**Hollow-shaft servo motor with built-in driver and absolute encoder**

**Who and why**
- For operators of turntables, pan-tilt heads, scanners and light robot joints. They run the machines themselves and pay for repairs.
- Cables must pass through the axis. A separate drive box is not wanted.

**Performance at 24 V**
- 1.2 N·m rated, held without time limit, at 354 rpm; 3.7 N·m peak for short moves.
- Input at the rated point: 69.6 W.
- Carries 1.2 kg, centred 100 mm off the axis and up to 50 mm in front of the output face, in any attitude.
- Endless rotation and no backlash.
- Angle within one turn known at power-up, in 14-bit steps.

**Size and mass**
- At most 90 mm diameter, 40 mm long and 500 g.
- Clear passage of at least 30 mm.

**Interfaces**
- Output: four M4 on a 48 mm circle, 4.5 mm full thread; the load centres on a 37 mm spigot, 1.5 mm long.
- Rear: four M4 on a 70 mm circle, 4.5 mm full thread. The rear pattern sits 45° from the middle of the connector side.
- Supply 12 to 40 V through a male XT30.
- CAN and RS485, each on a two-pole JST PH socket.

**Use and repair**
- Indoors, clean and dry; no washdown.
- The machine supplies fuse and emergency cut-off. The axis may turn freely without power.
- Failed electronics are exchanged with hand tools, without soldering.

**Business**
- 1,000 a year; a middle-priced product.
- The maker has turning, milling, grinding, sheet-metal work, printing, coil winding and assembly. Suppliers offer castings, mouldings, stampings, forgings, circuit boards, magnets, bearings and coatings.

## Design

**What the axis has to carry**

The payload weighs 11.8 N, so on a level axis it needs 11.8 × 0.1 = 1.18 N·m. That uses nearly all the rated torque, and acceleration must come from the peak. At 3.7 N·m each output screw sees 3.7 / (4 × 0.024) = 39 N across it, and each rear screw 26 N. Neither decides anything. Heat, air-gap diameter and height do.

**Direct drive, with the rotor outside**

A small motor with an 8:1 planetary gear would need only 0.46 N·m at its shaft. But the gear would have to surround a 30 mm passage, its teeth have play, and they wear at the operator's expense. I drive directly.

Torque grows with the square of the gap diameter. In a 90 mm body, an inner rotor loses 2 mm of housing and 8.5 mm of stator on each side, which leaves a 69 mm gap. An outer rotor loses only about 3.5 mm a side and reaches 83 mm. The inner rotor therefore gives (69/83)² = 0.69 of the torque at equal length. The outer rotor wins.

I settle on a 79 mm body with a 72 mm stator, 14 mm high. Peak torque then asks 3.7 / (2π × 0.036² × 0.014) = 32 kPa of shear at the gap, and rated torque a third of that.

**Many poles, thin iron**

Forty-two magnets keep the flux of each pole small, so the steel ring behind them needs only 1.5 mm. Half as many poles would roughly double both the flux and the ring's thickness. The magnets are N48H arcs, 14 × 4.5 × 1.6 mm, with 0.35 mm between them and the stator.

The stator has 36 teeth, each with 21 turns of 0.5 mm wire. Twelve coils in series make 252 turns a phase. I estimate 12.1 mWb of linkage, so the unloaded speed at 24 V is (24/√3) / (21 × 0.0121) = 54.5 rad/s, or 520 rpm. With a hot winding, the rated point should take 3.3 A and 12.9 V of the 13.9 V available. That margin is thin and needs a test.

The 39 sheets of M270-35A come to 39,000 a year, which pays for a progressive die. The bonded stack has an epoxy skin instead of separate slot liners.

**A bore through the bearings**

A 35 mm bearing with a 2.5 mm shaft wall would leave exactly 30 mm. The next size, 6808 (40 × 52 × 7 mm), leaves 35 mm for cables and plugs, and still fits inside the stator with a tube wall of about 1.5 mm. I take that one.

The two bearings sit either side of a rib, centres 9.2 mm apart. At its worst attitude the payload tilts the shaft with 11.8 × 0.12 = 1.4 N·m, or about 155 N at each bearing. Catalogue static capacity is above 3 kN.

The upper outer ring is bonded. The lower one slides, and a wave spring pushes it away from the rib with about 100 N, at least 70 N over the tolerances. Rotor and payload hanging down pull with about 14 N, so the preload survives that pull; with the tilt on top, it is to be tested. Nothing needs shimming.

**Reading the angle round a hole**

A magnet on the axis would block the passage. Instead a two-pole ring magnet, 42 × 37 × 6 mm, sits in the lock ring at the shaft's rear end and turns in the driver board's 43 mm bore. A sensor at radius 24 mm reads it from the side. Fourteen bits are steps of 0.022°. One degree of shaft is 21 electrical degrees, so every motor is calibrated.

**Fitting 36 mm of height**

From the rear, the cover ends at 1.6 mm and the driver board lies from 3.4 to 5.0. The power plug reaches 10.2 and the base's web starts at 11.2. The stator board ends at 14.0, the iron runs from 17.1 to 31.1, and the cap's plate from 34.4 to 36. The rotor runs 0.8 mm above the base.

**Electronics that unplug**

Soldered motor leads would be simpler, but the brief rules out soldering in the field. A second board under the windings joins the coils and makes the star point. Three 2 mm power pins lead from it through the web into spring sockets on the driver board. They bear 15 A, against an estimated 10.4 A at peak torque; ordinary header pins at 5.5 A would be too weak. The thermistor has its own small header.

Two dowels guide the driver board before the pins meet the sockets' spring fingers. The MOSFETs lie underneath and press on the cover through a silicone pad. CAN and power leave at the front window, RS485 at a small one opposite. No internal wire moves.

**Making a thousand a year**

Base and cap are turned from 6061-T6, then milled and anodised. Die castings would need tools, and the bearing seats would still be machined. The ring is turned from S355 tube, since it must carry flux. The cover and the board's insulating liner are laser-cut, which needs no tool. Bearings, spring, magnets, connectors, dowels and screws are bought.

**Assembly and service**

1. Press in the dowels, bond the upper bearing, then fit liner, stator board and wound stator. Solder the wire ends at the board's open rim.
2. Press the ring on the cap, bond in the magnets, and lower the rotor on a guide, because the magnets pull hard.
3. From the rear, fit spacer, spring, lower bearing and lock ring.
4. Plug in the driver board, then fit the cover and calibrate.

For a driver exchange, the motor comes off its mount. Four cover screws and four board screws free the board, and the new one is calibrated.

**Check against the brief**

- **Diameter, length:** met, 79 of 90 mm and 36 of 40 mm.
- **Mass:** not shown yet. I aim at 418 g, but my estimate from the pieces is nearer 450 g of the 500 allowed, without the driver board's small parts; to be weighed.
- **Passage:** met, 35 mm against at least 30.
- **Rated torque and speed:** to be tested. Copper loss is about 19 W hot. I expect continuous duty only on a metal mount as good as a 200 × 200 × 5 mm aluminium plate; on plastic it will be missed. There the manual requires an aluminium plate of that size, open to the air, to carry the motor; it is part of the machine and adds 540 g to it.
- **Peak torque:** to be tested; about 11.9 V of 13.9 at rest, hot. The remaining 2 V / 0.254 V·s = 7.9 rad/s allows it only up to about 75 rpm.
- **Input of 69.6 W:** to be tested. Shaft power is 1.2 × 37.1 = 44.5 W; with 19 W in copper and about 1 W in iron, some 5 W remain for the driver.
- **Payload:** to be tested; holding it takes 1.18 of the rated 1.2 N·m. At standstill one phase can take two thirds of the copper loss, and the only thermistor sits on phase U; the hottest coil's temperature has to be worked out before release. Bearing load is low, but tilt stiffness over so short a spacing is to be tested.
- **Endless rotation, no backlash:** met; no gears or stops, and preloaded bearings.
- **Angle:** 14-bit steps met; accuracy to be tested.
- **Mounting threads, spigot, connectors, buses:** met, with four M4, 4.5 mm full thread, on each of the 48 and 70 mm circles, a male XT30, and a two-pole PH socket for each bus. The spigot is the load's: 1.5 mm long, it enters the cap's 37 mm recess, 2 mm deep.
- **12 to 40 V:** to be tested. At 12 V the unloaded speed halves to about 260 rpm, speed at rated torque falls further, and peak torque is out of reach.
- **Environment:** met indoors. The running gap and windows are open, so dust can enter.
- **Exchange without soldering:** met for unplugging the driver board, but how the operator calibrates the new one on site is still to be settled; missed for the stator board, which stays soldered to its coils. The bonded upper bearing is a workshop job. I therefore also sell the whole motor without its driver board as a spare, dearer than a board; the old driver board moves over and is calibrated again.
- **Cost:** not costed; whether it suits a middle price must be reckoned from quotes before release.

I accept two more trade-offs: removing the lock ring means recalibrating, and without power a raised load falls. The brief lets the axis turn freely, but the fall can hurt someone: the manual requires a guard on the machine that keeps people out of the load's swing. Its shape depends on the machine and the load, so it doesn't come with the motor.

design.py (build123d, millimetres) builds the pieces and their assembly, and ends with product, the parts list, where each made piece names the folder of its shop programs. Its other words: bodies: what moves as one, the first standing still; joins: how the copies of a body hold; joints: a tree, each at 0 in the pose drawn; flexible: thin and springy; cables: drawn only; order: each copy with the way it comes from, and how far; show: about six seconds of the product at work; stands: false if it is held, hung or bolted down; mounted: what a wall, door or bench holds; in_place: wound, tied or threaded where it sits; yearly: how many are made in a year; spec: the ratings, loads, sizes and flows of such a product; drives: what moves each axis; tools: tool points with their payload. Part 1 of 2:

FILE: design.py
"""Hollow-shaft servo motor: a direct-drive axis with outer rotor, built-in driver and absolute encoder."""

import math

from build123d import *


# Names that end in _Z are heights above the rear face; angles run from +x, and the window looks toward -y.
BODY_D = 79
HEIGHT = 36
BASE_H = 13.9
ROTOR_H = 21.3
RIM_H = 2.3
BORE_D = 35
RECESS_D, RECESS_DEPTH = 37, 2
EDGE, LEAD_IN, SEAM = 0.4, 0.3, 0.15  # chamfers
WINDOW_W, WINDOW_H, WINDOW_R = 22.5, 11, 1.5
BOND = 0.05  # play for adhesive

# Output and rear faces: 4 x M4 (ISO 261), 4.5 deep
OUTPUT_PCD = 48
MOUNT_PCD = 70
BOLTS, BOLT_ANGLE = 4, 45
FULL_THREAD, TAP_LEAD = 4.5, 1.8  # the tap's tip goes past the full thread by its lead
M4 = {"d": 4, "pitch": 0.7, "depth": FULL_THREAD + TAP_LEAD, "drilled": 7.5}
M2 = {"d": 2, "pitch": 0.4, "depth": 5.2, "drilled": 6.4}  # ISO 261, for board and cover
DRILL_POINT = 140

# Bearings: two 6808-ZZ C3 (ISO 15), back to back. The upper one is bonded on a rib of the base and holds the rotor both ways;
# the lower outer ring slides in its seat, pressed away from the rib by a wave spring
BEARING_ID, BEARING_OD, BEARING_W = 40, 52, 7
INNER_RING_OD, SHIELD_ID, OUTER_RING_ID, SHIELD_SET_BACK = 43.6, 43.9, 48.6, 0.3
RIB_ID, RIB_T, RIB_Z = OUTER_RING_ID, 1.3, 20.3
BEARING_DROP = 0.1  # under preload the upper inner ring stands so far below its outer ring
SPRING_OD, SPRING_ID, SPRING_T, SPRING_WAVES, SPRING_GAP_ANGLE = 51.6, 48, 0.5, 6, 4
SPRING_FREE_H, SPRING_H = 1.6, 1  # 180 N/mm: about 100 N of preload, 70 to 135 N over all tolerances
SPACER_OD, SPACER_ID, SPACER_T = 43.5, 40.1, RIB_T - BEARING_DROP + SPRING_H
RIB_TOP_Z = RIB_Z + RIB_T
LOWER_BEARING_Z, UPPER_BEARING_Z = RIB_Z - SPRING_H - BEARING_W, RIB_TOP_Z - BEARING_DROP
TUBE_TOP_Z = UPPER_BEARING_Z + BEARING_W

# Stator: 36 teeth, one coil each, twelve in series a phase, in star
STATOR_OD, STATOR_ID, STATOR_Z = 72, 55, 17.1
LAMINATIONS, LAMINATION_T, SHEET_GAP = 39, 0.35, 0.01  # the gap holds coat and adhesive; a sheet more or less brings the stack within 0.2
TEETH, TOOTH_W, YOKE_R, SLOT_FILLET = 36, 2.2, 28.9, 0.2
SHOE_R, SHOE_W = 35.3, 4.2  # the coated slots open 1.6, three wires wide
KEY_W, KEY_R, KEY_PLAY = 3.9, 27, 0.1
EPOXY_T, EPOXY_R, EPOXY_ID, EPOXY_OD = 0.15, 0.3, 57.2, 71.4
WIRE_D, WIRE_PITCH, TURNS_A_LAYER = 0.5, 0.55, 11  # enamelled wire (IEC 60317 grade 1, under 0.55 overall), in two layers
END_TURN_TUCK = 0.25  # the wire is drawn tight over the tooth's edges
WINDING = "UuvVWwuUVvwW" * 3  # small letters: joined the other way round
FIRST_TOOTH_ANGLE = 155
LAMINATION_PITCH = LAMINATION_T + SHEET_GAP
STACK_H = LAMINATIONS * LAMINATION_PITCH - SHEET_GAP
TOOTH_ANGLES = [FIRST_TOOTH_ANGLE + k * 360 / TEETH for k in range(TEETH)]
FORMER_L, FORMER_W = STACK_H + 2 * EPOXY_T, TOOTH_W + 2 * EPOXY_T  # the coated tooth
COIL_T, COIL_L, COIL_SIDE_L = 2 * WIRE_PITCH, (TURNS_A_LAYER - 1) * WIRE_PITCH, STACK_H - 2 * END_TURN_TUCK
COIL_R = (YOKE_R + SHOE_R - COIL_L) / 2
END_TURNS_Z = STATOR_Z + END_TURN_TUCK - FORMER_W / 2 - COIL_T
WIRE_ENDS = (-FORMER_W / 2 - 1.5 * WIRE_PITCH, FORMER_W / 2 + 0.5 * WIRE_PITCH)  # beside the tooth: finish and start

# Stator board: it lies on a liner in a well of the base and links the pairs of coils, each phase on a layer of its own
WELL_D, WELL_Z = 76.4, 12.7
LINER_T, LINER_NOTCH_R, LINER_NOTCH_W = 0.5, 35.1, 4.8  # too thick for a wire's end to pierce
STATOR_BOARD_OD, STATOR_BOARD_ID, STATOR_BOARD_T = 76, 57.3, 0.8
TERMINAL_R, TERMINAL_HOLE_D, TERMINAL_SPREAD = 36.6, 1.5, 3  # outside the stack, where the iron reaches; degrees from their tooth
PAIR_LINK_Z, COIL_END_Z, WIRE_BEND_R = 14.7, 15.3, 1.5
NTC_TOOTH, NTC_R, NTC_L, NTC_W, NTC_H, NTC_LEAD_D = 18, 32, 2.4, 1.4, 0.8, 0.4
NTC_ANGLE = TOOTH_ANGLES[NTC_TOOTH]
NTC_TERMINAL_ANGLES = (NTC_ANGLE - 5, NTC_ANGLE - 1)
STATOR_BOARD_Z = WELL_Z + LINER_T
TERMINAL_Z = STATOR_BOARD_Z + STATOR_BOARD_T

# Four plugs reach through the web into the driver's sockets; their uneven places key them
PLUG_R, PHASE_ANGLES, NTC_PLUG_ANGLE = 32.3, {"U": 158, "V": 176, "W": 194}, 339
PLUG_ANGLES = [*PHASE_ANGLES.values(), NTC_PLUG_ANGLE]

# Each phase: a 2 mm power pin in an insulating collar, and a socket whose spring fingers follow it 0.1 off centre
PHASE_PIN_D, PHASE_PIN_L, PHASE_PIN_NOSE, PHASE_HOLE_D = 2, 7.2, 0.5, 2.2
COLLAR_D, COLLAR_H, COLLAR_HOLE_D = 4, 2.5, 4.3
SHELL_D, SHELL_BORE_D, SHELL_DEPTH = 3.2, 2.6, 4.5
CLIP_T, CLIP_H, CLIP_BAND_H, CLIP_FREE_D, CLIP_FINGERS, CLIP_SLIT_W = 0.1, 2.9, 0.4, 1.7, 6, 0.15

# The thermistor: a 2.54 pin header and socket strip of two poles
PLUG_PITCH, PLUG_HOLE_D = 2.54, 1
PLUG_PIN_W, PLUG_PIN_L, PLUG_PIN_TAIL = 0.64, 3.4, 0.4
PLUG_SLOT_L, PLUG_SLOT_W = 7, 2.8
SOCKET_H, SOCKET_MOUTH_W, SOCKET_FUNNEL = 5, 0.8, 0.5
CONTACT_W, CONTACT_H, CONTACT_DEPTH, CONTACT_LEG_D = 1.4, 4.3, 3.6, 0.8

# Rotor ring and 21 pairs of poles
RING_ID, RING_PRESS = 76, 0.06
SKIRT_ID, SKIRT_H = 77, 1.8  # below the magnets the ring carries no flux, and is thinner
POLES, MAGNET_L, MAGNET_W, MAGNET_T = 42, 14, 4.5, 1.6
RING_Z = HEIGHT - ROTOR_H
SEAM_Z = HEIGHT - RIM_H
MAGNET_TOP_Z = STATOR_Z + MAGNET_L

# Rotor cap and its hollow shaft
PLATE_T = 1.6
SPIGOT_D, SPIGOT_ID = RING_ID + RING_PRESS, 73
COMB_H, COMB_SLOT_W = 1, 4.6  # the comb spaces the magnets and takes their torque
HUB_D, HUB_Z = 53, 29  # turns inside the stator, clear of its key
BOSS_D, BOSS_Z = 56, 32.1  # above the stator, round the output threads, whose core holes go through the hub
JOURNAL_D = BEARING_ID - 0.01  # h6
SHOULDER_D, SHOULDER_Z = 43, TUBE_TOP_Z
LOCK_THREAD_D, LOCK_PITCH, LOCK_THREAD_Z = 39, 0.75, 9  # M39 x 0.75, which the bearings pass freely
THREAD_ALLOWANCE = 0.08  # off the shaft and onto the ring: the middle of 6g and 6H (ISO 965)
RELIEF_D, RELIEF_W, RELIEF_Z = 37.8, 1.5, 11.9
TAIL_D, TAIL_Z = 36.6, 2.2  # keeps the user's cables off magnet and board
COMB_Z = MAGNET_TOP_Z - COMB_H
JOURNAL_Z = RELIEF_Z + RELIEF_W

# The lock ring carries the encoder's magnet, which turns in the board's bore with the sensor in its middle plane
ENCODER_ID, ENCODER_OD, ENCODER_T, SENSOR_Z, SENSOR_R = 37, 42, 6, 5.5, 24
LOCK_OD, LOCK_FLANGE_Z, LOCK_FACE_H = 48, 9.3, 0.3  # the raised face bears on the inner ring only
LOCK_LIP_D, LOCK_LIP_H = 43.8, 0.8
LOCK_SLOTS, LOCK_SLOT_W, LOCK_SLOT_DEPTH, LOCK_SLOT_R, LOCK_SLOT_FILLET = 4, 4, 1.2, 22.1, 1  # for a castle socket that passes over the magnet
ENCODER_Z, ENCODER_SEAT_Z = SENSOR_Z - ENCODER_T / 2, SENSOR_Z + ENCODER_T / 2
ENCODER_SEAT_D = ENCODER_OD + 2 * BOND
LOCK_Z = ENCODER_SEAT_Z - LOCK_LIP_H

# Base
POCKET_D, WEB_Z, POCKET_FILLET = 75, 11.2, 3
TUBE_D = STATOR_ID - BOND
UNDERCUT_D, UNDERCUT_W = 54.5, 1.1
STATOR_SHOULDER_D = 57
SEAT_D = BEARING_OD + 0.02  # H7
KEYWAY_END_R = 1.5
LUG_R, LUG_SPREAD = 4, 12  # each lug steps down to the cover on one side and to the board on the other
SCREW_PCD, SCREW_SPREAD = 67, 14
DOWEL_LUG_SPREAD, DOWEL_PCD, DOWEL_SPREAD, DOWELS = 18, 69, 20, 2  # two lugs are longer, for dowels that lead the board onto the plugs
DOWEL_D, DOWEL_L, DOWEL_END, DOWEL_Z = 2, 6, 0.2, 1.8  # ISO 2338, m6 in H7
DOWEL_REAMED, DOWEL_PILOT_D, DOWEL_DRILLED = 3.3, 1.8, 4
REAR_WINDOW_W = 8
COVER_SCREW_ANGLE, BOARD_SCREW_ANGLE = BOLT_ANGLE + SCREW_SPREAD, BOLT_ANGLE - SCREW_SPREAD

# Cover and board: both end in a straight tongue in the window
FRONT_Y = -36.5
COVER_T, COVER_Z, COVER_PLAY, COVER_CORNER_R = 1.5, 0.1, 0.2, 0.5
COVER_HOLE_D, COUNTERSINK_D = 2.4, 4.5  # ISO 10642 M2
BOARD_T, BOARD_Z, BOARD_PLAY, BOARD_CORNER_R = 1.6, 3.4, 0.4, 0.5
BOARD_ID, BOARD_HOLE_D, BOARD_DOWEL_HOLE_D = 43, 2.2, 2.05
SWITCH_AT, SWITCH_WINDOW_W, SWITCH_WINDOW_L = (11, -30), 3, 5  # the CAN terminator's switch is set through the cover
PIN_TAIL = 0.7  # leads are clipped this far under the board
COVER_SEAT_Z, BOARD_SEAT_Z = COVER_Z + COVER_T, BOARD_Z + BOARD_T
POCKET_STEPS = [  # depth, and the span of each lug
    (COVER_SEAT_Z, [(0, 0)] * BOLTS),
    (BOARD_SEAT_Z, [(0, LUG_SPREAD)] * BOLTS),
    (WEB_Z, [(-DOWEL_LUG_SPREAD, LUG_SPREAD)] * DOWELS + [(-LUG_SPREAD, LUG_SPREAD)] * (BOLTS - DOWELS))]

# Half bridges under the board, beside their sockets
FET_R, FET_W, FET_H, FET_PITCH, FET_ASIDE = 30.5, 3.3, 1, 4.2, 4
PAD_T, PAD_ID, PAD_OD, PAD_ANGLES, PAD_CORNER_R = 1, 53, 70, (160, 206), 1

# Power plug: Amass XT30PW-M
XT30_X, XT30_W, XT30_H, XT30_L = -4.1, 10.2, 5.2, 9
XT30_WALL, XT30_KEY, XT30_DEPTH = 0.55, 1.2, 7
XT30_PITCH, XT30_PIN_D, XT30_TIP_Y, XT30_SLIT_W, XT30_SLIT_L = 5, 2, 0.8, 0.2, 4
XT30_LEG_D, XT30_LEG_Y = 1.7, 13.1
EAR_SPAN, EAR_W, EAR_Y, EAR_H, EAR_LIFT = 13.3, 2, 3.1, 4, 0.4
PEG_PITCH, PEG_D, PEG_DEPTH, PEG_COLLAR_D = 11, 0.9, 3, 2
PEG_HOLE_D, XT30_HOLE_D = 1, 1.9

# Bus sockets: JST PH, two poles, side entry
PH_X, PH_W, PH_H, PH_L = 5.8, 5.9, 4.8, 7.6
PH_WALL, PH_DEPTH, PH_BACK_Y = 0.55, 4.8, 5.7
PH_NOTCH_W, PH_NOTCH_L = 3.7, 1.8
PH_PITCH, PH_PIN_D, PH_PIN_H, PH_TIP_Y, PH_LEG_Y, PH_HOLE_D = 2, 0.6, 1.6, 1.5, 6.25, 0.75

# M2 x 6 screws
SCREW_L, SCREW_POINT = 6, 0.2
PAN_D, PAN_H, PAN_R, CROSS_L, CROSS_W = 3.5, 1.3, 0.7, 2, 0.5  # JIS B 1111
SOCKET_AF, DRIVE_DEPTH = 1.3, 0.9  # ISO 10642

# Turned outlines as (diameter, height, chamfer), each from the rear to the front
BASE_OUTSIDE = [(BODY_D, 0, EDGE), (BODY_D, BASE_H, SEAM), (STATOR_SHOULDER_D, BASE_H, 0), (STATOR_SHOULDER_D, STATOR_Z, 0),
                (TUBE_D, STATOR_Z, 0), (TUBE_D, TUBE_TOP_Z, LEAD_IN)]
BASE_INSIDE = [(STATOR_SHOULDER_D, 0, 0), (STATOR_SHOULDER_D, WEB_Z, 0), (SEAT_D, WEB_Z, LEAD_IN), (SEAT_D, RIB_Z, 0), (RIB_ID, RIB_Z, 0),
               (RIB_ID, RIB_TOP_Z, 0), (SEAT_D, RIB_TOP_Z, 0), (SEAT_D, TUBE_TOP_Z, LEAD_IN)]
CAP_OUTSIDE = [(TAIL_D, TAIL_Z, SEAM), (TAIL_D, LOCK_THREAD_Z, 0), (LOCK_THREAD_D, LOCK_THREAD_Z, 2 * LEAD_IN), (LOCK_THREAD_D, JOURNAL_Z, 0),
               (JOURNAL_D, JOURNAL_Z, LEAD_IN), (JOURNAL_D, SHOULDER_Z, 0),
               (SHOULDER_D, SHOULDER_Z, 0), (SHOULDER_D, HUB_Z, 0), (HUB_D, HUB_Z, LEAD_IN), (HUB_D, COMB_Z, 0),
               (SPIGOT_D, COMB_Z, EDGE), (SPIGOT_D, SEAM_Z, 0), (BODY_D, SEAM_Z, SEAM), (BODY_D, HEIGHT, EDGE)]
CAP_INSIDE = [(BORE_D, TAIL_Z, LEAD_IN), (BORE_D, HEIGHT - RECESS_DEPTH, LEAD_IN), (RECESS_D, HEIGHT - RECESS_DEPTH, 0), (RECESS_D, HEIGHT, EDGE)]
LOCK_OUTSIDE = [(LOCK_LIP_D, LOCK_Z, SEAM), (LOCK_LIP_D, LOCK_FLANGE_Z, 0), (LOCK_OD, LOCK_FLANGE_Z, LEAD_IN),
                (LOCK_OD, LOWER_BEARING_Z - LOCK_FACE_H, SEAM), (INNER_RING_OD, LOWER_BEARING_Z - LOCK_FACE_H, 0), (INNER_RING_OD, LOWER_BEARING_Z, 0)]
LOCK_INSIDE = [(ENCODER_SEAT_D, LOCK_Z, LEAD_IN), (ENCODER_SEAT_D, ENCODER_SEAT_Z, 0), (LOCK_THREAD_D, ENCODER_SEAT_Z, SEAM),
               (LOCK_THREAD_D, LOWER_BEARING_Z, SEAM)]
RING_OUTSIDE = [(BODY_D, 0, SEAM), (BODY_D, SEAM_Z - RING_Z, SEAM)]
RING_INSIDE = [(SKIRT_ID, 0, SEAM), (SKIRT_ID, SKIRT_H, 0), (RING_ID, SKIRT_H + (SKIRT_ID - RING_ID) / 2, 0), (RING_ID, SEAM_Z - RING_Z, LEAD_IN)]


def polar(radius, angle, aside=0):
    """The point so far out along a ray, and so far to its left."""
    c, s = math.cos(math.radians(angle)), math.sin(math.radians(angle))
    return radius * c - aside * s, radius * s + aside * c


def bolt_circle(pcd, angle):
    return [polar(pcd / 2, angle + k * 360 / BOLTS) for k in range(BOLTS)]


OUTPUT_HOLES = bolt_circle(OUTPUT_PCD, BOLT_ANGLE)
MOUNT_HOLES = bolt_circle(MOUNT_PCD, BOLT_ANGLE)
COVER_HOLES = bolt_circle(SCREW_PCD, COVER_SCREW_ANGLE)
BOARD_HOLES = bolt_circle(SCREW_PCD, BOARD_SCREW_ANGLE)
DOWEL_HOLES = bolt_circle(DOWEL_PCD, BOLT_ANGLE - DOWEL_SPREAD)[:DOWELS]
BOTH = (-1, 1)
PHASE_HOLES = [polar(PLUG_R, angle) for angle in PHASE_ANGLES.values()]
PLUG_HOLES = [polar(PLUG_R + side * PLUG_PITCH / 2, NTC_PLUG_ANGLE) for side in BOTH]
PLUG_PLACE = Rot(Z=NTC_PLUG_ANGLE) * Pos(X=PLUG_R)


def wire_end(tooth, leaving):
    """How far to the left of its tooth the current enters or leaves a coil."""
    return WIRE_ENDS[leaving == WINDING[tooth].isupper()]


def terminal_angle(tooth):
    """Neighbours are wound as a pair from one length: the current enters at the even tooth and leaves at the odd one."""
    return TOOTH_ANGLES[tooth] + math.copysign(TERMINAL_SPREAD, wire_end(tooth, tooth % 2))


TERMINAL_ANGLES = [*map(terminal_angle, range(TEETH)), *NTC_TERMINAL_ANGLES]


def half_section(outside, inside):
    """The sketch that a turned piece is revolved from."""
    corners = outside + inside[::-1]
    with BuildSketch(Plane.XZ) as section:
        Polygon(*[(d / 2, z) for d, z, _ in corners], align=None)
        for d, z, size in corners:
            if size:
                chamfer(section.vertices().sort_by_distance((d / 2, z, 0))[0], size)
    return section.sketch


def ring_section(outer_d, inner_d, height, outer_chamfer=0, inner_chamfer=0):
    return half_section([(outer_d, z, outer_chamfer) for z in (0, height)], [(inner_d, z, inner_chamfer) for z in (0, height)])


def drill_point(d):
    return d / 2 / math.tan(math.radians(DRILL_POINT / 2))


def stepped_hole(d, depth, core, drilled):
    """A hole that is tapped or reamed short of its drilled depth, from z = 0 downward."""
    with BuildPart() as hole:
        with BuildSketch(Plane.XZ):
            Polygon((0, 0), (0, -drilled - drill_point(core)), (core / 2, -drilled), (core / 2, -depth), (d / 2, -depth), (d / 2, 0), align=None)
        revolve(axis=Axis.Z)
    return hole.part


def tapped_hole(thread):
    return stepped_hole(thread["d"], thread["depth"], thread["d"] - thread["pitch"], thread["drilled"])


def pocket_outline(spans, play=0):
    """The base's pocket between its four lugs; with play, what fits into it."""
    with BuildSketch() as outline:
        Circle(POCKET_D / 2 - play)
        for place, (first, last) in zip(PolarLocations(0, BOLTS, BOLT_ANGLE).locations, spans):
            with Locations(place):
                if first == last:
                    with Locations((MOUNT_PCD / 2, 0)):
                        Circle(LUG_R + play, mode=Mode.SUBTRACT)
                else:
                    SlotArc(Edge.make_circle(MOUNT_PCD / 2, start_angle=first, end_angle=last), 2 * (LUG_R + play), mode=Mode.SUBTRACT)
        corners = [v for v in outline.vertices() if math.isclose(math.hypot(v.X, v.Y), POCKET_D / 2 - play, abs_tol=1e-4) and abs(v.Y) > LUG_R]
        if play < POCKET_FILLET:
            fillet(corners, POCKET_FILLET - play)
    return outline.sketch


def plate_outline(spans, play, corner_r, bore_d):
    """A ring that fits the pocket, with its tongue in the window."""
    with BuildSketch() as outline:
        add(pocket_outline(spans, play))
        with Locations((0, FRONT_Y)):
            Rectangle(BODY_D, BODY_D, align=(Align.CENTER, Align.MAX), mode=Mode.SUBTRACT)
            RectangleRounded(WINDOW_W - 2 * play, XT30_L, corner_r, align=(Align.CENTER, Align.MIN))
        Circle(bore_d / 2, mode=Mode.SUBTRACT)
    return outline.sketch


def slot_corners(angle=0):
    """The slot after the tooth at that angle, as (x, y, fillet), from its opening round to its opening."""
    flank = [(STATOR_OD / 2 + EDGE, SHOE_W, 0), (SHOE_R, SHOE_W, 0), (SHOE_R, TOOTH_W, SLOT_FILLET), (YOKE_R, TOOTH_W, SLOT_FILLET)]
    return ([(*polar(out, angle, width / 2), radius) for out, width, radius in flank]
            + [(*polar(out, angle + 360 / TEETH, -width / 2), radius) for out, width, radius in flank[::-1]])[::-1]


def core_outline():
    """Yoke, teeth and shoes of the stator, with the key in its bore."""
    with BuildSketch() as slot:
        Polygon(*[(x, y) for x, y, _ in slot_corners()], align=None)
        fillet([slot.vertices().sort_by_distance((x, y, 0))[0] for x, y, radius in slot_corners() if radius], SLOT_FILLET)
    with BuildSketch() as outline:
        Circle(STATOR_OD / 2)
        with PolarLocations(0, TEETH, FIRST_TOOTH_ANGLE):
            add(slot.sketch, mode=Mode.SUBTRACT)
        with BuildSketch(mode=Mode.SUBTRACT):
            Circle(STATOR_ID / 2)
            with Locations((0, -KEY_R)):
                Rectangle(KEY_W, KEY_W, align=(Align.CENTER, Align.MAX), mode=Mode.SUBTRACT)
    return outline.sketch


def make_base():
    with BuildPart() as base:
        revolve(half_section(BASE_OUTSIDE, BASE_INSIDE), Axis.Z)
        with BuildSketch(Plane.XY.offset(STATOR_Z)):  # undercut, so that the stack seats
            Circle(STATOR_SHOULDER_D / 2)
            Circle(UNDERCUT_D / 2, mode=Mode.SUBTRACT)
        extrude(amount=UNDERCUT_W, mode=Mode.SUBTRACT)
        with BuildSketch(Plane.XY.offset(WELL_Z)):  # well for the stator board
            Circle(WELL_D / 2)
            Circle(STATOR_SHOULDER_D / 2, mode=Mode.SUBTRACT)
        extrude(amount=BASE_H - WELL_Z, mode=Mode.SUBTRACT)
        for depth, spans in POCKET_STEPS:
            extrude(pocket_outline(spans), depth, dir=(0, 0, 1), mode=Mode.SUBTRACT)
        with BuildSketch(Plane.XZ):  # window for power and CAN
            RectangleRounded(WINDOW_W, 2 * WINDOW_H, WINDOW_R)
        extrude(amount=BODY_D, mode=Mode.SUBTRACT)
        with BuildSketch(Plane.XZ), Locations((PH_X, 0)):  # window for RS485
            RectangleRounded(REAR_WINDOW_W, 2 * WINDOW_H, WINDOW_R)
        extrude(amount=-BODY_D, mode=Mode.SUBTRACT)
        with BuildSketch(Plane.XZ.offset(KEY_R - KEY_PLAY)), Locations((0, STATOR_Z - KEYWAY_END_R)):  # stator keyway
            RectangleRounded(KEY_W + KEY_PLAY, HEIGHT, KEYWAY_END_R, align=(Align.CENTER, Align.MIN))
        extrude(amount=BODY_D, mode=Mode.SUBTRACT)
        with BuildSketch(Plane.XY.offset(WEB_Z)):  # the plugs pass the web and clock the stator board
            with Locations(*PHASE_HOLES):
                Circle(COLLAR_HOLE_D / 2)
            with Locations(PLUG_PLACE):
                SlotOverall(PLUG_SLOT_L, PLUG_SLOT_W)
        extrude(amount=WELL_Z - WEB_Z, mode=Mode.SUBTRACT)
        with Locations(*[(x, y, BOARD_SEAT_Z) for x, y in DOWEL_HOLES]):
            add(stepped_hole(DOWEL_D, DOWEL_REAMED, DOWEL_PILOT_D, DOWEL_DRILLED), rotation=(180, 0, 0), mode=Mode.SUBTRACT)
        for thread, holes, z in ((M4, MOUNT_HOLES, 0), (M2, COVER_HOLES, COVER_SEAT_Z), (M2, BOARD_HOLES, BOARD_SEAT_Z)):
            with Locations(*[(x, y, z) for x, y in holes]):
                add(tapped_hole(thread), rotation=(180, 0, 0), mode=Mode.SUBTRACT)
    return base.part


def make_rotor_cap():
    with BuildPart() as cap:
        revolve(half_section(CAP_OUTSIDE, CAP_INSIDE), Axis.Z)
        with BuildSketch(Plane.XY.offset(RELIEF_Z)):  # thread relief
            Circle(SHOULDER_D / 2)
            Circle(RELIEF_D / 2, mode=Mode.SUBTRACT)
        extrude(amount=RELIEF_W, mode=Mode.SUBTRACT)
        for inner_d, top in ((HUB_D, BOSS_Z), (BOSS_D, HEIGHT - PLATE_T)):
            with BuildSketch(Plane.XY.offset(COMB_Z)):  # room for the stack and its end turns
                Circle(SPIGOT_ID / 2)
                Circle(inner_d / 2, mode=Mode.SUBTRACT)
            extrude(amount=top - COMB_Z, mode=Mode.SUBTRACT)
        with BuildSketch(Plane.XY.offset(COMB_Z)), PolarLocations(RING_ID / 2, POLES):  # magnet comb
            Rectangle(COMB_SLOT_W, COMB_SLOT_W)
        extrude(amount=COMB_H, mode=Mode.SUBTRACT)
        with Locations(*[(x, y, HEIGHT) for x, y in OUTPUT_HOLES]):
            add(tapped_hole(M4), mode=Mode.SUBTRACT)
    return cap.part


def make_rotor_ring():
    with BuildPart() as ring:
        revolve(half_section(RING_OUTSIDE, RING_INSIDE), Axis.Z)
    return ring.part


def make_magnet():
    with BuildPart() as magnet:
        with BuildSketch():
            Circle(RING_ID / 2 - BOND)
            Circle(RING_ID / 2 - BOND - MAGNET_T, mode=Mode.SUBTRACT)
            Rectangle(RING_ID, MAGNET_W, align=(Align.MIN, Align.CENTER), mode=Mode.INTERSECT)
        extrude(amount=MAGNET_L)
    return magnet.part


def make_lamination():
    with BuildPart() as lamination:
        extrude(core_outline(), LAMINATION_T, dir=(0, 0, 1))
    return lamination.part


def make_slot_insulation():
    """The epoxy skin on the stack; the bore, its seating face and the pole faces stay bare."""
    with BuildPart() as skin:
        with BuildSketch(Plane.XY.offset(-EPOXY_T)):
            RegularPolygon(YOKE_R + EPOXY_T, TEETH, major_radius=False, rotation=FIRST_TOOTH_ANGLE)
            with PolarLocations(SHOE_R - EPOXY_T, TEETH, FIRST_TOOTH_ANGLE):
                Rectangle(SHOE_W, SHOE_W + 2 * EPOXY_T, align=(Align.MIN, Align.CENTER))
            Circle(EPOXY_OD / 2, mode=Mode.INTERSECT)
            Circle(EPOXY_ID / 2, mode=Mode.SUBTRACT)
        extrude(amount=FORMER_L)
        with BuildSketch(*[Plane.YZ.rotated((0, 0, angle)).offset(SHOE_R) for angle in TOOTH_ANGLES]), Locations((0, STACK_H / 2)):
            RectangleRounded(FORMER_W, FORMER_L, EPOXY_R)
        extrude(amount=YOKE_R - EPOXY_T - SHOE_R)
        extrude(core_outline(), STACK_H, dir=(0, 0, 1), mode=Mode.SUBTRACT)
    return skin.part


def coil_sides():
    """The wire's runs through the slots as (start, end): out along the tooth, and back on top of itself."""
    outward = [(0, turn, side) for turn in range(TURNS_A_LAYER) for side in BOTH]
    back = [(1, turn, -side) for turn in reversed(range(TURNS_A_LAYER)) for side in BOTH][1:-1]
    sides = [[Vector(end * COIL_SIDE_L / 2, side * (FORMER_W / 2 + (layer + 0.5) * WIRE_PITCH), turn * WIRE_PITCH) for end in (side, -side)]
             for layer, turn, side in outward + back]
    for k in (0, 1):  # the end turn that climbs onto the first layer reaches further out
        sides[len(outward) - k][k] -= Vector(WIRE_PITCH / 2, 0, 0)
    return sides


def make_coil():
    with BuildPart() as coil:
        with BuildLine():
            sides = [Line(*ends) for ends in coil_sides()]
            for before, after in zip(sides, sides[1:]):
                TangentArc(before @ 1, after @ 0, tangent=before % 1)
        with BuildSketch(Plane(sides[0] @ 0, z_dir=sides[0] % 0)):
            Circle(WIRE_D / 2)
        sweep()
    return coil.part


def make_thermistor():
    with BuildPart() as bead:
        Box(NTC_L, NTC_W, NTC_H, align=(Align.CENTER, Align.CENTER, Align.MAX))
        fillet(bead.edges(), NTC_H / 4)
    return bead.part


def liner_outline():
    with BuildSketch() as outline:
        Circle(STATOR_BOARD_OD / 2)
        Circle(STATOR_BOARD_ID / 2, mode=Mode.SUBTRACT)
        with Locations(*[Rot(Z=angle) * Pos(X=LINER_NOTCH_R) for angle in PLUG_ANGLES]):
            RectangleRounded(LINER_NOTCH_R / 2, LINER_NOTCH_W, EDGE, align=(Align.MAX, Align.CENTER), mode=Mode.SUBTRACT)
    return outline.sketch


def make_board_liner():
    with BuildPart() as liner:
        extrude(liner_outline(), LINER_T, dir=(0, 0, 1))
    return liner.part


def make_stator_board():
    with BuildPart() as board:
        revolve(ring_section(STATOR_BOARD_OD, STATOR_BOARD_ID, STATOR_BOARD_T), Axis.Z)
        with Locations(*PHASE_HOLES):
            Hole(PHASE_HOLE_D / 2)
        with Locations(*PLUG_HOLES):
            Hole(PLUG_HOLE_D / 2)
        with Locations(*[polar(TERMINAL_R, angle) for angle in TERMINAL_ANGLES]):
            Hole(TERMINAL_HOLE_D / 2)
    return board.part


def make_phase_plug():
    """The collar hangs under the stator board, whose face is z = 0, and keeps its pin off the base."""
    with BuildPart() as collar:
        revolve(half_section([(COLLAR_D, -COLLAR_H, LEAD_IN), (COLLAR_D, 0, 0)], [(PHASE_PIN_D, -COLLAR_H, 0), (PHASE_PIN_D, 0, 0)]), Axis.Z)
    return collar.part


def make_phase_pin():
    with BuildPart() as pin:
        with BuildSketch(Plane.XY.offset(-PHASE_PIN_L)):
            Circle(PHASE_PIN_D / 2)
        extrude(amount=PHASE_PIN_L + STATOR_BOARD_T + PLUG_PIN_TAIL)
        chamfer(pin.edges().sort_by(Axis.Z)[0], PHASE_PIN_NOSE)
    return pin.part


def make_phase_socket():
    """The shell stands on the driver board, whose face is z = 0."""
    with BuildPart() as shell:
        Cylinder(SHELL_D / 2, SOCKET_H, align=(Align.CENTER, Align.CENTER, Align.MIN))
        Cylinder(PHASE_PIN_D / 2, BOARD_T + PIN_TAIL, align=(Align.CENTER, Align.CENTER, Align.MAX))
        with Locations((0, 0, SOCKET_H)):
            Hole(SHELL_BORE_D / 2, SHELL_DEPTH)
    return shell.part


def make_phase_contact():
    """The clip in the shell's mouth, which is z = 0. Its fingers are drawn free; the pin spreads them."""
    inside = [(SHELL_BORE_D / 2 - CLIP_T, 0), (SHELL_BORE_D / 2 - CLIP_T, -CLIP_BAND_H), (CLIP_FREE_D / 2, -CLIP_H)]
    with BuildPart() as clip:
        with BuildSketch(Plane.XZ):
            Polygon(*inside, *[(r + CLIP_T, z) for r, z in inside[::-1]], align=None)
        revolve(axis=Axis.Z)
        with BuildSketch(Plane.XY.offset(-CLIP_H)), PolarLocations(SHELL_BORE_D / 2, CLIP_FINGERS):
            Rectangle(SHELL_BORE_D / 2, CLIP_SLIT_W)
        extrude(amount=CLIP_H - CLIP_BAND_H, mode=Mode.SUBTRACT)
    return clip.part


def make_stator_plug():
    """It hangs under the stator board, whose face is z = 0."""
    with BuildPart() as plug:
        with BuildSketch():
            RectangleRounded(2 * PLUG_PITCH, PLUG_PITCH, LEAD_IN)
            with GridLocations(PLUG_PITCH, 0, 2, 1):
                Rectangle(PLUG_PIN_W, PLUG_PIN_W, mode=Mode.SUBTRACT)
        extrude(amount=-PLUG_PITCH)
    return plug.part


def make_stator_pin():
    with BuildPart() as pin:
        with BuildSketch(Plane.XY.offset(-PLUG_PITCH - PLUG_PIN_L)):
            Rectangle(PLUG_PIN_W, PLUG_PIN_W)
        extrude(amount=PLUG_PIN_L + PLUG_PITCH + STATOR_BOARD_T + PLUG_PIN_TAIL)
        chamfer(pin.edges().group_by(Axis.Z)[0], SEAM)
    return pin.part


def make_stator_socket():
    """It stands on the driver board, whose face is z = 0."""
    with BuildPart() as socket:
        with BuildSketch():
            Rectangle(2 * PLUG_PITCH, PLUG_PITCH)
            with GridLocations(PLUG_PITCH, 0, 2, 1):
                Rectangle(SOCKET_MOUTH_W, SOCKET_MOUTH_W, mode=Mode.SUBTRACT)
        extrude(amount=SOCKET_H)
        chamfer([edge for mouth in socket.faces().sort_by(Axis.Z)[-1].inner_wires() for edge in mouth.edges()], SOCKET_FUNNEL)
        with BuildSketch(), GridLocations(PLUG_PITCH, 0, 2, 1):
            Rectangle(CONTACT_W, CONTACT_W)
        extrude(amount=CONTACT_H, mode=Mode.SUBTRACT)
    return socket.part


def make_socket_contact():
    with BuildPart() as contact:
        Box(CONTACT_W, CONTACT_W, CONTACT_H, align=(Align.CENTER, Align.CENTER, Align.MIN))
        with BuildSketch(Plane.XY.offset(CONTACT_H)):
            Rectangle(PLUG_PIN_W, PLUG_PIN_W)
        extrude(amount=-CONTACT_DEPTH, mode=Mode.SUBTRACT)
        Cylinder(CONTACT_LEG_D / 2, BOARD_T + PIN_TAIL, align=(Align.CENTER, Align.CENTER, Align.MAX))
    return contact.part


def make_dowel():
    with BuildPart() as dowel:
        Cylinder(DOWEL_D / 2, DOWEL_L, align=(Align.CENTER, Align.CENTER, Align.MIN))
        chamfer(dowel.edges().filter_by(GeomType.CIRCLE), DOWEL_END)
    return dowel.part


def make_bearing_inner_ring():
    with BuildPart() as ring:
        revolve(ring_section(INNER_RING_OD, BEARING_ID, BEARING_W, inner_chamfer=LEAD_IN), Axis.Z)
    return ring.part


def make_bearing_outer_ring():
    with BuildPart() as ring:
        revolve(ring_section(BEARING_OD, OUTER_RING_ID, BEARING_W, outer_chamfer=LEAD_IN), Axis.Z)
        with BuildSketch(Plane.XY.offset(SHIELD_SET_BACK)):  # shields, with the balls between them
            Circle(OUTER_RING_ID / 2)
            Circle(SHIELD_ID / 2, mode=Mode.SUBTRACT)
        extrude(amount=BEARING_W - 2 * SHIELD_SET_BACK)
    return ring.part


def make_bearing_spacer():
    with BuildPart() as spacer:
        revolve(ring_section(SPACER_OD, SPACER_ID, SPACER_T), Axis.Z)
    return spacer.part


def make_wave_spring():
    """Drawn at its free height, about its middle plane; rib and outer ring press it down."""
    count = 16 * SPRING_WAVES
    angles = [SPRING_GAP_ANGLE / 2 + k * (360 - SPRING_GAP_ANGLE) / count for k in range(count + 1)]
    heights = [(SPRING_FREE_H - SPRING_T) / 2 * math.sin(math.radians(SPRING_WAVES * angle)) - SPRING_T / 2 for angle in angles]
    with BuildLine():
        rims = [Spline(*[(*polar(d / 2, angle), z) for angle, z in zip(angles, heights)]).edge() for d in (SPRING_ID, SPRING_OD)]
    with BuildPart() as spring:
        extrude(Face.make_surface_from_curves(*rims), SPRING_T, dir=(0, 0, 1))
    return spring.part


def make_lock_ring():
    with BuildPart() as ring:
        revolve(half_section(LOCK_OUTSIDE, LOCK_INSIDE), Axis.Z)
        with BuildSketch(Plane.XY.offset(LOCK_FLANGE_Z)), PolarLocations(LOCK_SLOT_R, LOCK_SLOTS):
            RectangleRounded(LOCK_SLOT_W, LOCK_SLOT_W, LOCK_SLOT_FILLET, align=(Align.MIN, Align.CENTER))
        extrude(amount=LOCK_SLOT_DEPTH, mode=Mode.SUBTRACT)
    return ring.part


def make_encoder_ring():
    with BuildPart() as ring:
        revolve(ring_section(ENCODER_OD, ENCODER_ID, ENCODER_T, LEAD_IN, LEAD_IN), Axis.Z)
    return ring.part


def board_outline():
    with BuildSketch() as outline:
        add(plate_outline(POCKET_STEPS[1][1], BOARD_PLAY, BOARD_CORNER_R, BOARD_ID))
        half = WINDOW_W / 2 - BOARD_PLAY
        fillet([max((v for v in outline.vertices() if math.isclose(v.X, side * half)), key=lambda v: v.Y) for side in BOTH], BOARD_CORNER_R)
    return outline.sketch


def make_driver_board():
    with BuildPart() as board:
        extrude(board_outline(), BOARD_T, dir=(0, 0, 1))
        with Locations(*BOARD_HOLES):
            Hole(BOARD_HOLE_D / 2)
        with Locations((XT30_X, FRONT_Y + XT30_LEG_Y)), GridLocations(XT30_PITCH, 0, 2, 1):
            Hole(XT30_HOLE_D / 2)
        with Locations((XT30_X, FRONT_Y + EAR_Y)), GridLocations(PEG_PITCH, 0, 2, 1):
            Hole(PEG_HOLE_D / 2)
        with Locations(*[(PH_X, side * (FRONT_Y + PH_LEG_Y)) for side in BOTH]), GridLocations(PH_PITCH, 0, 2, 1):
            Hole(PH_HOLE_D / 2)
        with Locations(*PHASE_HOLES):
            Hole(PHASE_HOLE_D / 2)
        with Locations(*PLUG_HOLES):
            Hole(PLUG_HOLE_D / 2)
        with Locations(*DOWEL_HOLES):
            Hole(BOARD_DOWEL_HOLE_D / 2)
    return board.part


def make_mosfet():
    with BuildPart() as mosfet:
        Box(FET_W, FET_W, FET_H, align=(Align.CENTER, Align.CENTER, Align.MAX))
    return mosfet.part


def make_thermal_pad():
    """Drawn as cut; the cover squeezes it by a fifth against the MOSFETs."""
    with BuildPart() as pad:
        with BuildSketch() as outline:
            Circle(PAD_OD / 2)
            Circle(PAD_ID / 2, mode=Mode.SUBTRACT)
            Polygon((0, 0), *[polar(PAD_OD, angle) for angle in PAD_ANGLES], align=None, mode=Mode.INTERSECT)
            fillet(outline.vertices(), PAD_CORNER_R)
        extrude(amount=PAD_T)
    return pad.part


def cover_outline():
    with BuildSketch() as outline:
        add(plate_outline(POCKET_STEPS[0][1], COVER_PLAY, COVER_CORNER_R, BORE_D))
        with Locations(SWITCH_AT):
            RectangleRounded(SWITCH_WINDOW_W, SWITCH_WINDOW_L, COVER_CORNER_R, mode=Mode.SUBTRACT)
    return outline.sketch


def make_rear_cover():
    with BuildPart() as cover:
        extrude(cover_outline(), COVER_T, dir=(0, 0, 1))
        with Locations(*[Location((x, y, 0), (180, 0, 0)) for x, y in COVER_HOLES]):
            CounterSinkHole(COVER_HOLE_D / 2, COUNTERSINK_D / 2, counter_sink_angle=90)
    return cover.part


def make_power_plug():
    """The mouth lies at y = 0, the board's face at z = 0; the bevelled side is minus."""
    with BuildPart() as plug:
        Box(XT30_W, XT30_L, XT30_H, align=(Align.CENTER, Align.MIN, Align.MIN))
        fillet(plug.edges().filter_by(Axis.Y), LEAD_IN)
        with BuildSketch(Plane.XY.offset(EAR_LIFT)), Locations((0, EAR_Y)):
            SlotOverall(EAR_SPAN, EAR_W)
        extrude(amount=EAR_H)
        with Locations((0, EAR_Y)), GridLocations(PEG_PITCH, 0, 2, 1):
            add(make_plug_peg(), mode=Mode.SUBTRACT)
        with BuildSketch(Plane.XZ) as mouth:
            with Locations((0, XT30_H / 2)):
                Rectangle(XT30_W - 2 * XT30_WALL, XT30_H - 2 * XT30_WALL)
            chamfer(mouth.vertices().group_by(Axis.X)[0], XT30_KEY)
        extrude(amount=-XT30_DEPTH, mode=Mode.SUBTRACT)
        with BuildSketch(Plane.XZ), Locations((0, XT30_H / 2)), GridLocations(XT30_PITCH, 0, 2, 1):
            Circle(XT30_LEG_D / 2)
        extrude(amount=-XT30_L, mode=Mode.SUBTRACT)
    return plug.part


def make_plug_peg():
    """Moulded into an ear of the plug and soldered in, it takes the pull of the cable."""
    with BuildPart() as peg:
        Cylinder(PEG_COLLAR_D / 2, EAR_LIFT, align=(Align.CENTER, Align.CENTER, Align.MIN))
        with BuildSketch(Plane.XY.offset(-BOARD_T - PIN_TAIL)):
            Circle(PEG_D / 2)
        extrude(amount=PIN_TAIL + BOARD_T + EAR_LIFT + PEG_DEPTH)
    return peg.part


def angled_pin(d, tip_y, leg_y, height):
    """A pin that runs back from a connector's mouth and turns down through the board."""
    with BuildPart() as pin:
        with BuildLine(Plane.YZ):
            FilletPolyline((tip_y, height), (leg_y, height), (leg_y, -BOARD_T - PIN_TAIL), radius=d)
        with BuildSketch(Plane.XZ.offset(-tip_y)), Locations((0, height)):
            Circle(d / 2)
        sweep()
    return pin.part


def make_power_pin():
    with BuildPart() as pin:
        with BuildSketch(Plane.XZ.offset(-XT30_TIP_Y)), Locations((0, XT30_H / 2)):
            Circle(XT30_PIN_D / 2)
        extrude(amount=XT30_TIP_Y - XT30_DEPTH)
        fillet(pin.edges().sort_by(Axis.Y)[0], XT30_PIN_D / 3)
        with BuildSketch(Plane.XZ.offset(-XT30_TIP_Y)), Locations((0, XT30_H / 2)):
            for side in BOTH:
                Rectangle(2 * XT30_PIN_D, XT30_SLIT_W, rotation=side * 45)
        extrude(amount=-XT30_SLIT_L, mode=Mode.SUBTRACT)
        add(angled_pin(XT30_LEG_D, XT30_DEPTH, XT30_LEG_Y, XT30_H / 2))
    return pin.part


def make_bus_socket():
    """The mouth lies at y = 0, the board's face at z = 0."""
    with BuildPart() as socket:
        Box(PH_W, PH_L, PH_H, align=(Align.CENTER, Align.MIN, Align.MIN))
        with BuildSketch(Plane.XZ), Locations((0, PH_H / 2)):
            Rectangle(PH_W - 2 * PH_WALL, PH_H - 2 * PH_WALL)
        extrude(amount=-PH_DEPTH, mode=Mode.SUBTRACT)
        with BuildSketch():  # keying notch
            RectangleRounded(PH_NOTCH_W, 2 * PH_NOTCH_L, EDGE)
        extrude(amount=PH_WALL, mode=Mode.SUBTRACT)
        with Locations((0, PH_BACK_Y, 0)):  # the legs stand between two cheeks
            Box(PH_W - 2 * PH_WALL, PH_L, PH_H, align=(Align.CENTER, Align.MIN, Align.MIN), mode=Mode.SUBTRACT)
        with BuildSketch(Plane.XZ), Locations((0, PH_PIN_H)), GridLocations(PH_PITCH, 0, 2, 1):
            Circle(PH_PIN_D / 2)
        extrude(amount=-PH_L, mode=Mode.SUBTRACT)
    return socket.part


def make_bus_pin():
    with BuildPart() as pin:
        add(angled_pin(PH_PIN_D, PH_TIP_Y, PH_LEG_Y, PH_PIN_H))
        chamfer(pin.edges().sort_by(Axis.Y)[0], SEAM)
    return pin.part


def make_board_screw():
    with BuildPart() as screw:
        Cylinder(PAN_D / 2, PAN_H, align=(Align.CENTER, Align.CENTER, Align.MIN))
        fillet(screw.edges().sort_by(Axis.Z)[-1], PAN_R)
        Cylinder(M2["d"] / 2, SCREW_L, align=(Align.CENTER, Align.CENTER, Align.MAX))
        chamfer(screw.edges().sort_by(Axis.Z)[0], SCREW_POINT)
        with BuildSketch(Plane.XY.offset(PAN_H)):
            Rectangle(CROSS_L, CROSS_W)
            Rectangle(CROSS_W, CROSS_L)
        extrude(amount=-DRIVE_DEPTH, mode=Mode.SUBTRACT)
    return screw.part


def make_cover_screw():
    with BuildPart() as screw:
        Cone(M2["d"] / 2, COUNTERSINK_D / 2, (COUNTERSINK_D - M2["d"]) / 2, align=(Align.CENTER, Align.CENTER, Align.MAX))
        Cylinder(M2["d"] / 2, SCREW_L, align=(Align.CENTER, Align.CENTER, Align.MAX))
        chamfer(screw.edges().sort_by(Axis.Z)[0], SCREW_POINT)
        with BuildSketch():
            RegularPolygon(SOCKET_AF / 2, 6, major_radius=False)
        extrude(amount=-DRIVE_DEPTH, mode=Mode.SUBTRACT)
    return screw.part

if __name__ == "__main__":
    lamination, coil, magnet, mosfet = make_lamination(), make_coil(), make_magnet(), make_mosfet()
    inner_ring, outer_ring = make_bearing_inner_ring(), make_bearing_outer_ring()
    power_pin, plug_peg, bus_socket, bus_pin = make_power_pin(), make_plug_peg(), make_bus_socket(), make_bus_pin()
    phase_plug, phase_pin, phase_socket, phase_contact = make_phase_plug(), make_phase_pin(), make_phase_socket(), make_phase_contact()
    stator_pin, socket_contact = make_stator_pin(), make_socket_contact()
    board_screw, cover_screw, dowel = make_board_screw(), make_cover_screw(), make_dowel()
    power_place = Pos(XT30_X, FRONT_Y, BOARD_SEAT_Z)
    bus_places = [Pos(PH_X, FRONT_Y, BOARD_SEAT_Z), Pos(PH_X, -FRONT_Y, BOARD_SEAT_Z) * Rot(Z=180)]  # CAN
    pole_places = [Pos(Z=STATOR_Z) * Rot(Z=k * 360 / POLES) for k in range(POLES)]
    assembly = Compound(children=[
        Location() * make_base(),  # Base-1
        *[Pos(Z=z) * outer_ring for z in (LOWER_BEARING_Z, RIB_TOP_Z)],  # Bearing outer ring
        *[Pos(Z=z) * inner_ring for z in (LOWER_BEARING_Z, UPPER_BEARING_Z)],  # Bearing inner ring
        Pos(Z=UPPER_BEARING_Z - SPACER_T) * make_bearing_spacer(),  # Bearing spacer-1
        Pos(Z=RIB_Z - SPRING_H / 2) * make_wave_spring(),  # Wave spring-1
        *[Pos(x, y, DOWEL_Z) * dowel for x, y in DOWEL_HOLES],  # Dowel
        Pos(Z=WELL_Z) * make_board_liner(),  # Board liner-1
        Pos(Z=STATOR_BOARD_Z) * make_stator_board(),  # Stator board-1
        *[Pos(x, y, STATOR_BOARD_Z) * phase_plug for x, y in PHASE_HOLES],  # Phase plug
        *[Pos(x, y, STATOR_BOARD_Z) * phase_pin for x, y in PHASE_HOLES],  # Phase pin
        Pos(Z=STATOR_BOARD_Z) * PLUG_PLACE * make_stator_plug(),  # Stator plug-1
        *[Pos(Z=STATOR_BOARD_Z) * PLUG_PLACE * Pos(X=side * PLUG_PITCH / 2) * stator_pin for side in BOTH],  # Stator pin
        *[Pos(Z=STATOR_Z + k * LAMINATION_PITCH) * lamination for k in range(LAMINATIONS)],  # Lamination
        Pos(Z=STATOR_Z) * make_slot_insulation(),  # Slot insulation-1
        *[Rot(Z=angle) * Pos(COIL_R, 0, STATOR_Z + STACK_H / 2) * Rot(Y=90) * Rot(Z=180) * coil for angle in TOOTH_ANGLES],  # Coil
        Rot(Z=NTC_ANGLE) * Pos(NTC_R, 0, END_TURNS_Z) * make_thermistor(),  # Thermistor-1
        Location() * make_rotor_cap(),  # Rotor cap-1
        Pos(Z=RING_Z) * make_rotor_ring(),  # Rotor ring-1
        *[place * magnet for place in pole_places[0::2]],  # North magnet
        *[place * magnet for place in pole_places[1::2]],  # South magnet
        Location() * make_lock_ring(),  # Lock ring-1
        Pos(Z=ENCODER_Z) * make_encoder_ring(),  # Encoder ring-1
        Pos(Z=BOARD_Z) * make_driver_board(),  # Driver board-1
        *[Rot(Z=angle) * Pos(FET_R + side * FET_PITCH / 2, FET_ASIDE, BOARD_Z) * mosfet for angle in PHASE_ANGLES.values() for side in BOTH],  # MOSFET
        *[Pos(x, y, BOARD_SEAT_Z) * phase_socket for x, y in PHASE_HOLES],  # Phase socket
        *[Pos(x, y, BOARD_SEAT_Z + SOCKET_H) * phase_contact for x, y in PHASE_HOLES],  # Phase contact
        Pos(Z=BOARD_SEAT_Z) * PLUG_PLACE * make_stator_socket(),  # Stator socket-1
        *[Pos(Z=BOARD_SEAT_Z) * PLUG_PLACE * Pos(X=side * PLUG_PITCH / 2) * socket_contact for side in BOTH],  # Socket contact
        power_place * make_power_plug(),  # Power plug-1
        *[power_place * Pos(X=side * XT30_PITCH / 2) * power_pin for side in BOTH],  # Power pin
        *[power_place * Pos(side * PEG_PITCH / 2, EAR_Y) * plug_peg for side in BOTH],  # Plug peg
        *[place * bus_socket for place in bus_places],  # Bus socket
        *[place * Pos(X=side * PH_PITCH / 2) * bus_pin for place in bus_places for side in BOTH],  # Bus pin
        *[Pos(x, y, BOARD_Z) * Rot(X=180) * board_screw for x, y in BOARD_HOLES],  # Board screw
        Pos(Z=COVER_SEAT_Z) * make_thermal_pad(),  # Thermal pad-1
        Pos(Z=COVER_Z) * make_rear_cover(),  # Rear cover-1
        *[Pos(x, y, COVER_Z) * Rot(X=180) * cover_screw for x, y in COVER_HOLES],  # Cover screw
    ])

UP, DOWN = [0, 0, 1], [0, 0, -1]


def copies(name, count):
    return [f"{name}-{k + 1}" for k in range(count)]


def threads(thread, holes, z, way):
    return [{"male": False, "d": thread["d"], "pitch": thread["pitch"], "from": [x, y, z], "to": [x, y, z + way * thread["depth"]]} for x, y in holes]


def wire(d, finish, points):
    return {"d": d, "finish": finish, "through": [["base", place, way] for place, way in points]}


def beside_tooth(tooth, radius, aside, z):
    return [*polar(radius, TOOTH_ANGLES[tooth], aside), z]


def pair_link(tooth):
    """The wire passes from a coil to its neighbour of the same phase, close under one end turn."""
    start, end, across = wire_end(tooth, True), wire_end(tooth + 1, False), [*polar(0, TOOTH_ANGLES[tooth] + 180 / TEETH, 1), 0]
    return wire(WIRE_D, "copper", [
        *[(beside_tooth(tooth, COIL_R, start, z), DOWN) for z in (STATOR_Z, PAIR_LINK_Z + WIRE_BEND_R)],
        (beside_tooth(tooth, COIL_R, start + WIRE_BEND_R, PAIR_LINK_Z), across),
        (beside_tooth(tooth + 1, COIL_R, end - WIRE_BEND_R, PAIR_LINK_Z), across),
        *[(beside_tooth(tooth + 1, COIL_R, end, z), UP) for z in (PAIR_LINK_Z + WIRE_BEND_R, STATOR_Z)]])


def coil_end(tooth):
    """A pair's end comes down out of its slot, runs out between the end turns, and is soldered in its terminal."""
    angle = TERMINAL_ANGLES[tooth]
    outward, aside = [*polar(1, TOOTH_ANGLES[tooth]), 0], polar(TERMINAL_R, angle - TOOTH_ANGLES[tooth])[1]
    return wire(WIRE_D, "copper", [
        (beside_tooth(tooth, COIL_R, wire_end(tooth, tooth % 2), STATOR_Z), DOWN),
        *[(beside_tooth(tooth, radius, aside, COIL_END_Z), outward) for radius in (COIL_R + STATOR_Z - COIL_END_Z, TERMINAL_R - WIRE_BEND_R)],
        ([*polar(TERMINAL_R, angle), COIL_END_Z - WIRE_BEND_R], DOWN)])


def thermistor_lead(side, angle):
    start = beside_tooth(NTC_TOOTH, NTC_R + NTC_L / 2, side * NTC_W / 4, END_TURNS_Z - NTC_H / 2)
    return wire(NTC_LEAD_D, "white plastic", [(start, [*polar(1, NTC_ANGLE), 0]), ([*polar(TERMINAL_R, angle), TERMINAL_Z], [*polar(1, angle), -0.5])])


def fit_connectors(housing, pin, count, way, poles=2):
    """The steps that put connectors on their board."""
    return [{"put": [f"{housing}-{k + 1}", *copies(pin, poles * count)[poles * k:poles * (k + 1)]], "from": way, "travel": 10} for k in range(count)]


PHASES = len(PHASE_ANGLES)
STACK = copies("Lamination", LAMINATIONS)
MAGNETS = copies("North magnet", POLES // 2) + copies("South magnet", POLES // 2)
BEARING = "ball bearing 6808-ZZ C3, 40 x 52 x 7"
XT30 = "Amass XT30PW-M power connector, 15 A, 30 A peak"
JST_PH = "JST S2B-PH-K connector, 2 poles, 2 A"
POWER_PIN = "board-to-board power pin connector, 2 mm, one pole, with insulating collar, 15 A, 20 A peak"
POWER_SOCKET = "board-to-board power socket connector for a 2 mm pin, six spring fingers, 5 high, 15 A, 20 A peak"
HEADER = "pin header connector 1 x 2, 2.54 pitch, 5.5 A a pole"
HEADER_SOCKET = "socket strip connector 1 x 2, 2.54 pitch, 5 high, 5.5 A a pole"
BLACK = "black anodised"

product = {
    "name": "Hollow-shaft servo motor",
    "yearly": 1000,
    "pieces": {
        "Base": {"folder": "base", "material": "aluminium 6061-T6", "finish": BLACK,
                 "threads": threads(M4, MOUNT_HOLES, 0, 1) + threads(M2, COVER_HOLES, COVER_SEAT_Z, 1) + threads(M2, BOARD_HOLES, BOARD_SEAT_Z, 1)},
        "Rotor cap": {"folder": "rotor_cap", "material": "aluminium 6061-T6", "finish": BLACK,
                      "threads": [*threads(M4, OUTPUT_HOLES, HEIGHT, -1),
                                  {"male": True, "d": LOCK_THREAD_D, "pitch": LOCK_PITCH, "from": [0, 0, LOCK_THREAD_Z], "to": [0, 0, RELIEF_Z]}]},
        "Rotor ring": {"folder": "rotor_ring", "material": "structural steel S355", "finish": "black paint"},  # the paint is an electrocoat
        "Lamination": {"folder": "lamination", "material": "electrical steel M270-35A", "finish": "steel"},  # the strip comes with its insulating coat
        "Coil": {"folder": "coil", "material": "copper", "finish": "copper", "flexible": True},
        "Bearing spacer": {"folder": "bearing_spacer", "material": "steel C45", "finish": "blackened steel"},
        "Lock ring": {"folder": "lock_ring", "material": "aluminium 6061-T6", "finish": "anodised aluminium",
                      "threads": [{"male": False, "d": LOCK_THREAD_D, "pitch": LOCK_PITCH, "from": [0, 0, ENCODER_SEAT_Z], "to": [0, 0, LOWER_BEARING_Z]}]},
        "Driver board": {"folder": "driver_board", "material": "FR4", "finish": "#4f7a5e plastic"},
        "Stator board": {"folder": "stator_board", "material": "FR4", "finish": "black plastic"},
        "Board liner": {"folder": "board_liner", "material": "PET", "finish": "#e3d9b8 plastic"},
        "Thermal pad": {"folder": "thermal_pad", "material": "silicone", "finish": "grey rubber"},  # a soft, ceramic-filled grade
        "Rear cover": {"folder": "rear_cover", "material": "aluminium 5052-H32", "finish": BLACK},
        "Bearing outer ring": {"bought": BEARING, "material": "bearing steel 100Cr6", "finish": "steel", "grams": 21},
        "Bearing inner ring": {"bought": BEARING, "material": "bearing steel 100Cr6", "finish": "steel", "grams": 10},
        "Wave spring": {"bought": "wave spring washer 51.6 x 48 x 0.5, 6 waves, 1.6 high, 110 N at 1", "material": "spring steel", "finish": "blackened steel",
                        "grams": 1.1, "flexible": True},
        "Dowel": {"bought": "ISO2338 2x6", "finish": "steel"},
        "North magnet": {"bought": "arc magnet N48H 14 x 4.5 x 1.6, north inside", "material": "NdFeB", "finish": "nickel", "grams": 0.76},
        "South magnet": {"bought": "arc magnet N48H 14 x 4.5 x 1.6, south inside", "material": "NdFeB", "finish": "nickel", "grams": 0.76},
        "Encoder ring": {"bought": "epoxy-bonded ring magnet 42 x 37 x 6, 0.68 T, two poles across", "material": "bonded NdFeB", "finish": "black paint", "grams": 11},
        "Slot insulation": {"bought": "epoxy insulating resin, class F, fused on the stack", "material": "epoxy", "finish": "#2a74c9 plastic", "grams": 2.5},
        "Thermistor": {"bought": "NTC bead thermistor 10 k", "material": "epoxy", "finish": "black plastic", "grams": 0.01},
        "MOSFET": {"bought": "MOSFET CSD19537Q3, 100 V 50 A", "material": "epoxy", "finish": "black plastic", "grams": 0.03},
        "Power plug": {"bought": XT30, "material": "PA6", "finish": "#f0a020 plastic", "grams": 0.4},
        "Power pin": {"bought": XT30, "material": "brass", "finish": "gold", "grams": 0.35},
        "Plug peg": {"bought": XT30, "material": "brass", "finish": "tin", "grams": 0.04},
        "Bus socket": {"bought": JST_PH, "material": "PA6", "finish": "#e8e4de plastic", "grams": 0.1},  # PA66
        "Bus pin": {"bought": JST_PH, "material": "brass", "finish": "tin", "grams": 0.02},
        "Phase plug": {"bought": POWER_PIN, "material": "PBT-GF30", "finish": "black plastic", "grams": 0.04},
        "Phase pin": {"bought": POWER_PIN, "material": "brass", "finish": "gold", "grams": 0.19},
        "Phase socket": {"bought": POWER_SOCKET, "material": "brass", "finish": "gold", "grams": 0.24},
        "Phase contact": {"bought": POWER_SOCKET, "material": "beryllium copper", "finish": "gold", "grams": 0.01, "flexible": True},
        "Stator plug": {"bought": HEADER, "material": "PBT-GF30", "finish": "black plastic", "grams": 0.04},
        "Stator pin": {"bought": HEADER, "material": "phosphor bronze", "finish": "gold", "grams": 0.03},
        "Stator socket": {"bought": HEADER_SOCKET, "material": "PBT-GF30", "finish": "black plastic", "grams": 0.07},
        "Socket contact": {"bought": HEADER_SOCKET, "material": "phosphor bronze", "finish": "gold", "grams": 0.04},
        "Board screw": {"bought": "pan head screw M2 x 6, JIS B 1111", "material": "cold-heading steel C10C", "finish": "zinc steel", "grams": 0.2,
                        "threads": [{"male": True, "d": M2["d"], "pitch": M2["pitch"], "from": [0, 0, 0], "to": [0, 0, -SCREW_L]}]},
        "Cover screw": {"bought": "ISO10642 M2x6", "finish": "blackened steel"},
    },
    "bodies": {
        "base": ["Base-1"],
        "rotor": ["Rotor cap-1", "Rotor ring-1", *MAGNETS, *copies("Bearing inner ring", 2),
                  "Bearing spacer-1", "Lock ring-1", "Encoder ring-1"],
    },
    "joins": [
        ["Bearing outer ring-2", "Base-1", "glue"],  # retaining compound
        ["Lock ring-1", "Rotor cap-1", "glue"],  # weak threadlocker; the ring clamps both inner rings and the spacer against the shoulder
        *[[dowel, "Base-1", "press"] for dowel in copies("Dowel", DOWELS)],
        *[[part, "Board liner-1", "glue"] for part in ("Base-1", "Stator board-1")],
        *[[pin, "Stator board-1", "solder"] for pin in copies("Phase pin", PHASES) + copies("Stator pin", 2)],
        *[[contact, "Driver board-1", "solder"] for contact in copies("Phase socket", PHASES) + copies("Socket contact", 2)],
        *[[clip, shell, "press"] for clip, shell in zip(copies("Phase contact", PHASES), copies("Phase socket", PHASES))],  # as the sockets are sold
        *[[screw, "Base-1", "glue"] for screw in copies("Board screw", BOLTS) + copies("Cover screw", BOLTS)],  # weak threadlocker
        *[[upper, lower, "glue"] for lower, upper in zip(STACK, STACK[1:])],  # stacked dry on a keyed mandrel, pressed, gauged, then wicked with epoxy at once
        [STACK[LAMINATIONS // 2], "Base-1", "glue"],  # the stack is keyed and bonded all along the tube
        ["Slot insulation-1", STACK[-1], "glue"],  # fused on every sheet
        *[[coil, "Slot insulation-1", "glue"] for coil in copies("Coil", TEETH)],  # varnish
        ["Thermistor-1", f"Coil-{NTC_TOOTH + 1}", "glue"],
        ["Rotor ring-1", "Rotor cap-1", "press"],  # bonded as well, and keyed by the magnets in the comb
        *[[magnet, "Rotor ring-1", "glue"] for magnet in MAGNETS],
        ["Encoder ring-1", "Lock ring-1", "glue"],
        *[[part, "Driver board-1", "solder"] for part in (*copies("MOSFET", 6), *copies("Power pin", 2), *copies("Plug peg", 2), *copies("Bus pin", 4))],
        ["Thermal pad-1", "Rear cover-1", "glue"],  # self-adhesive
    ],
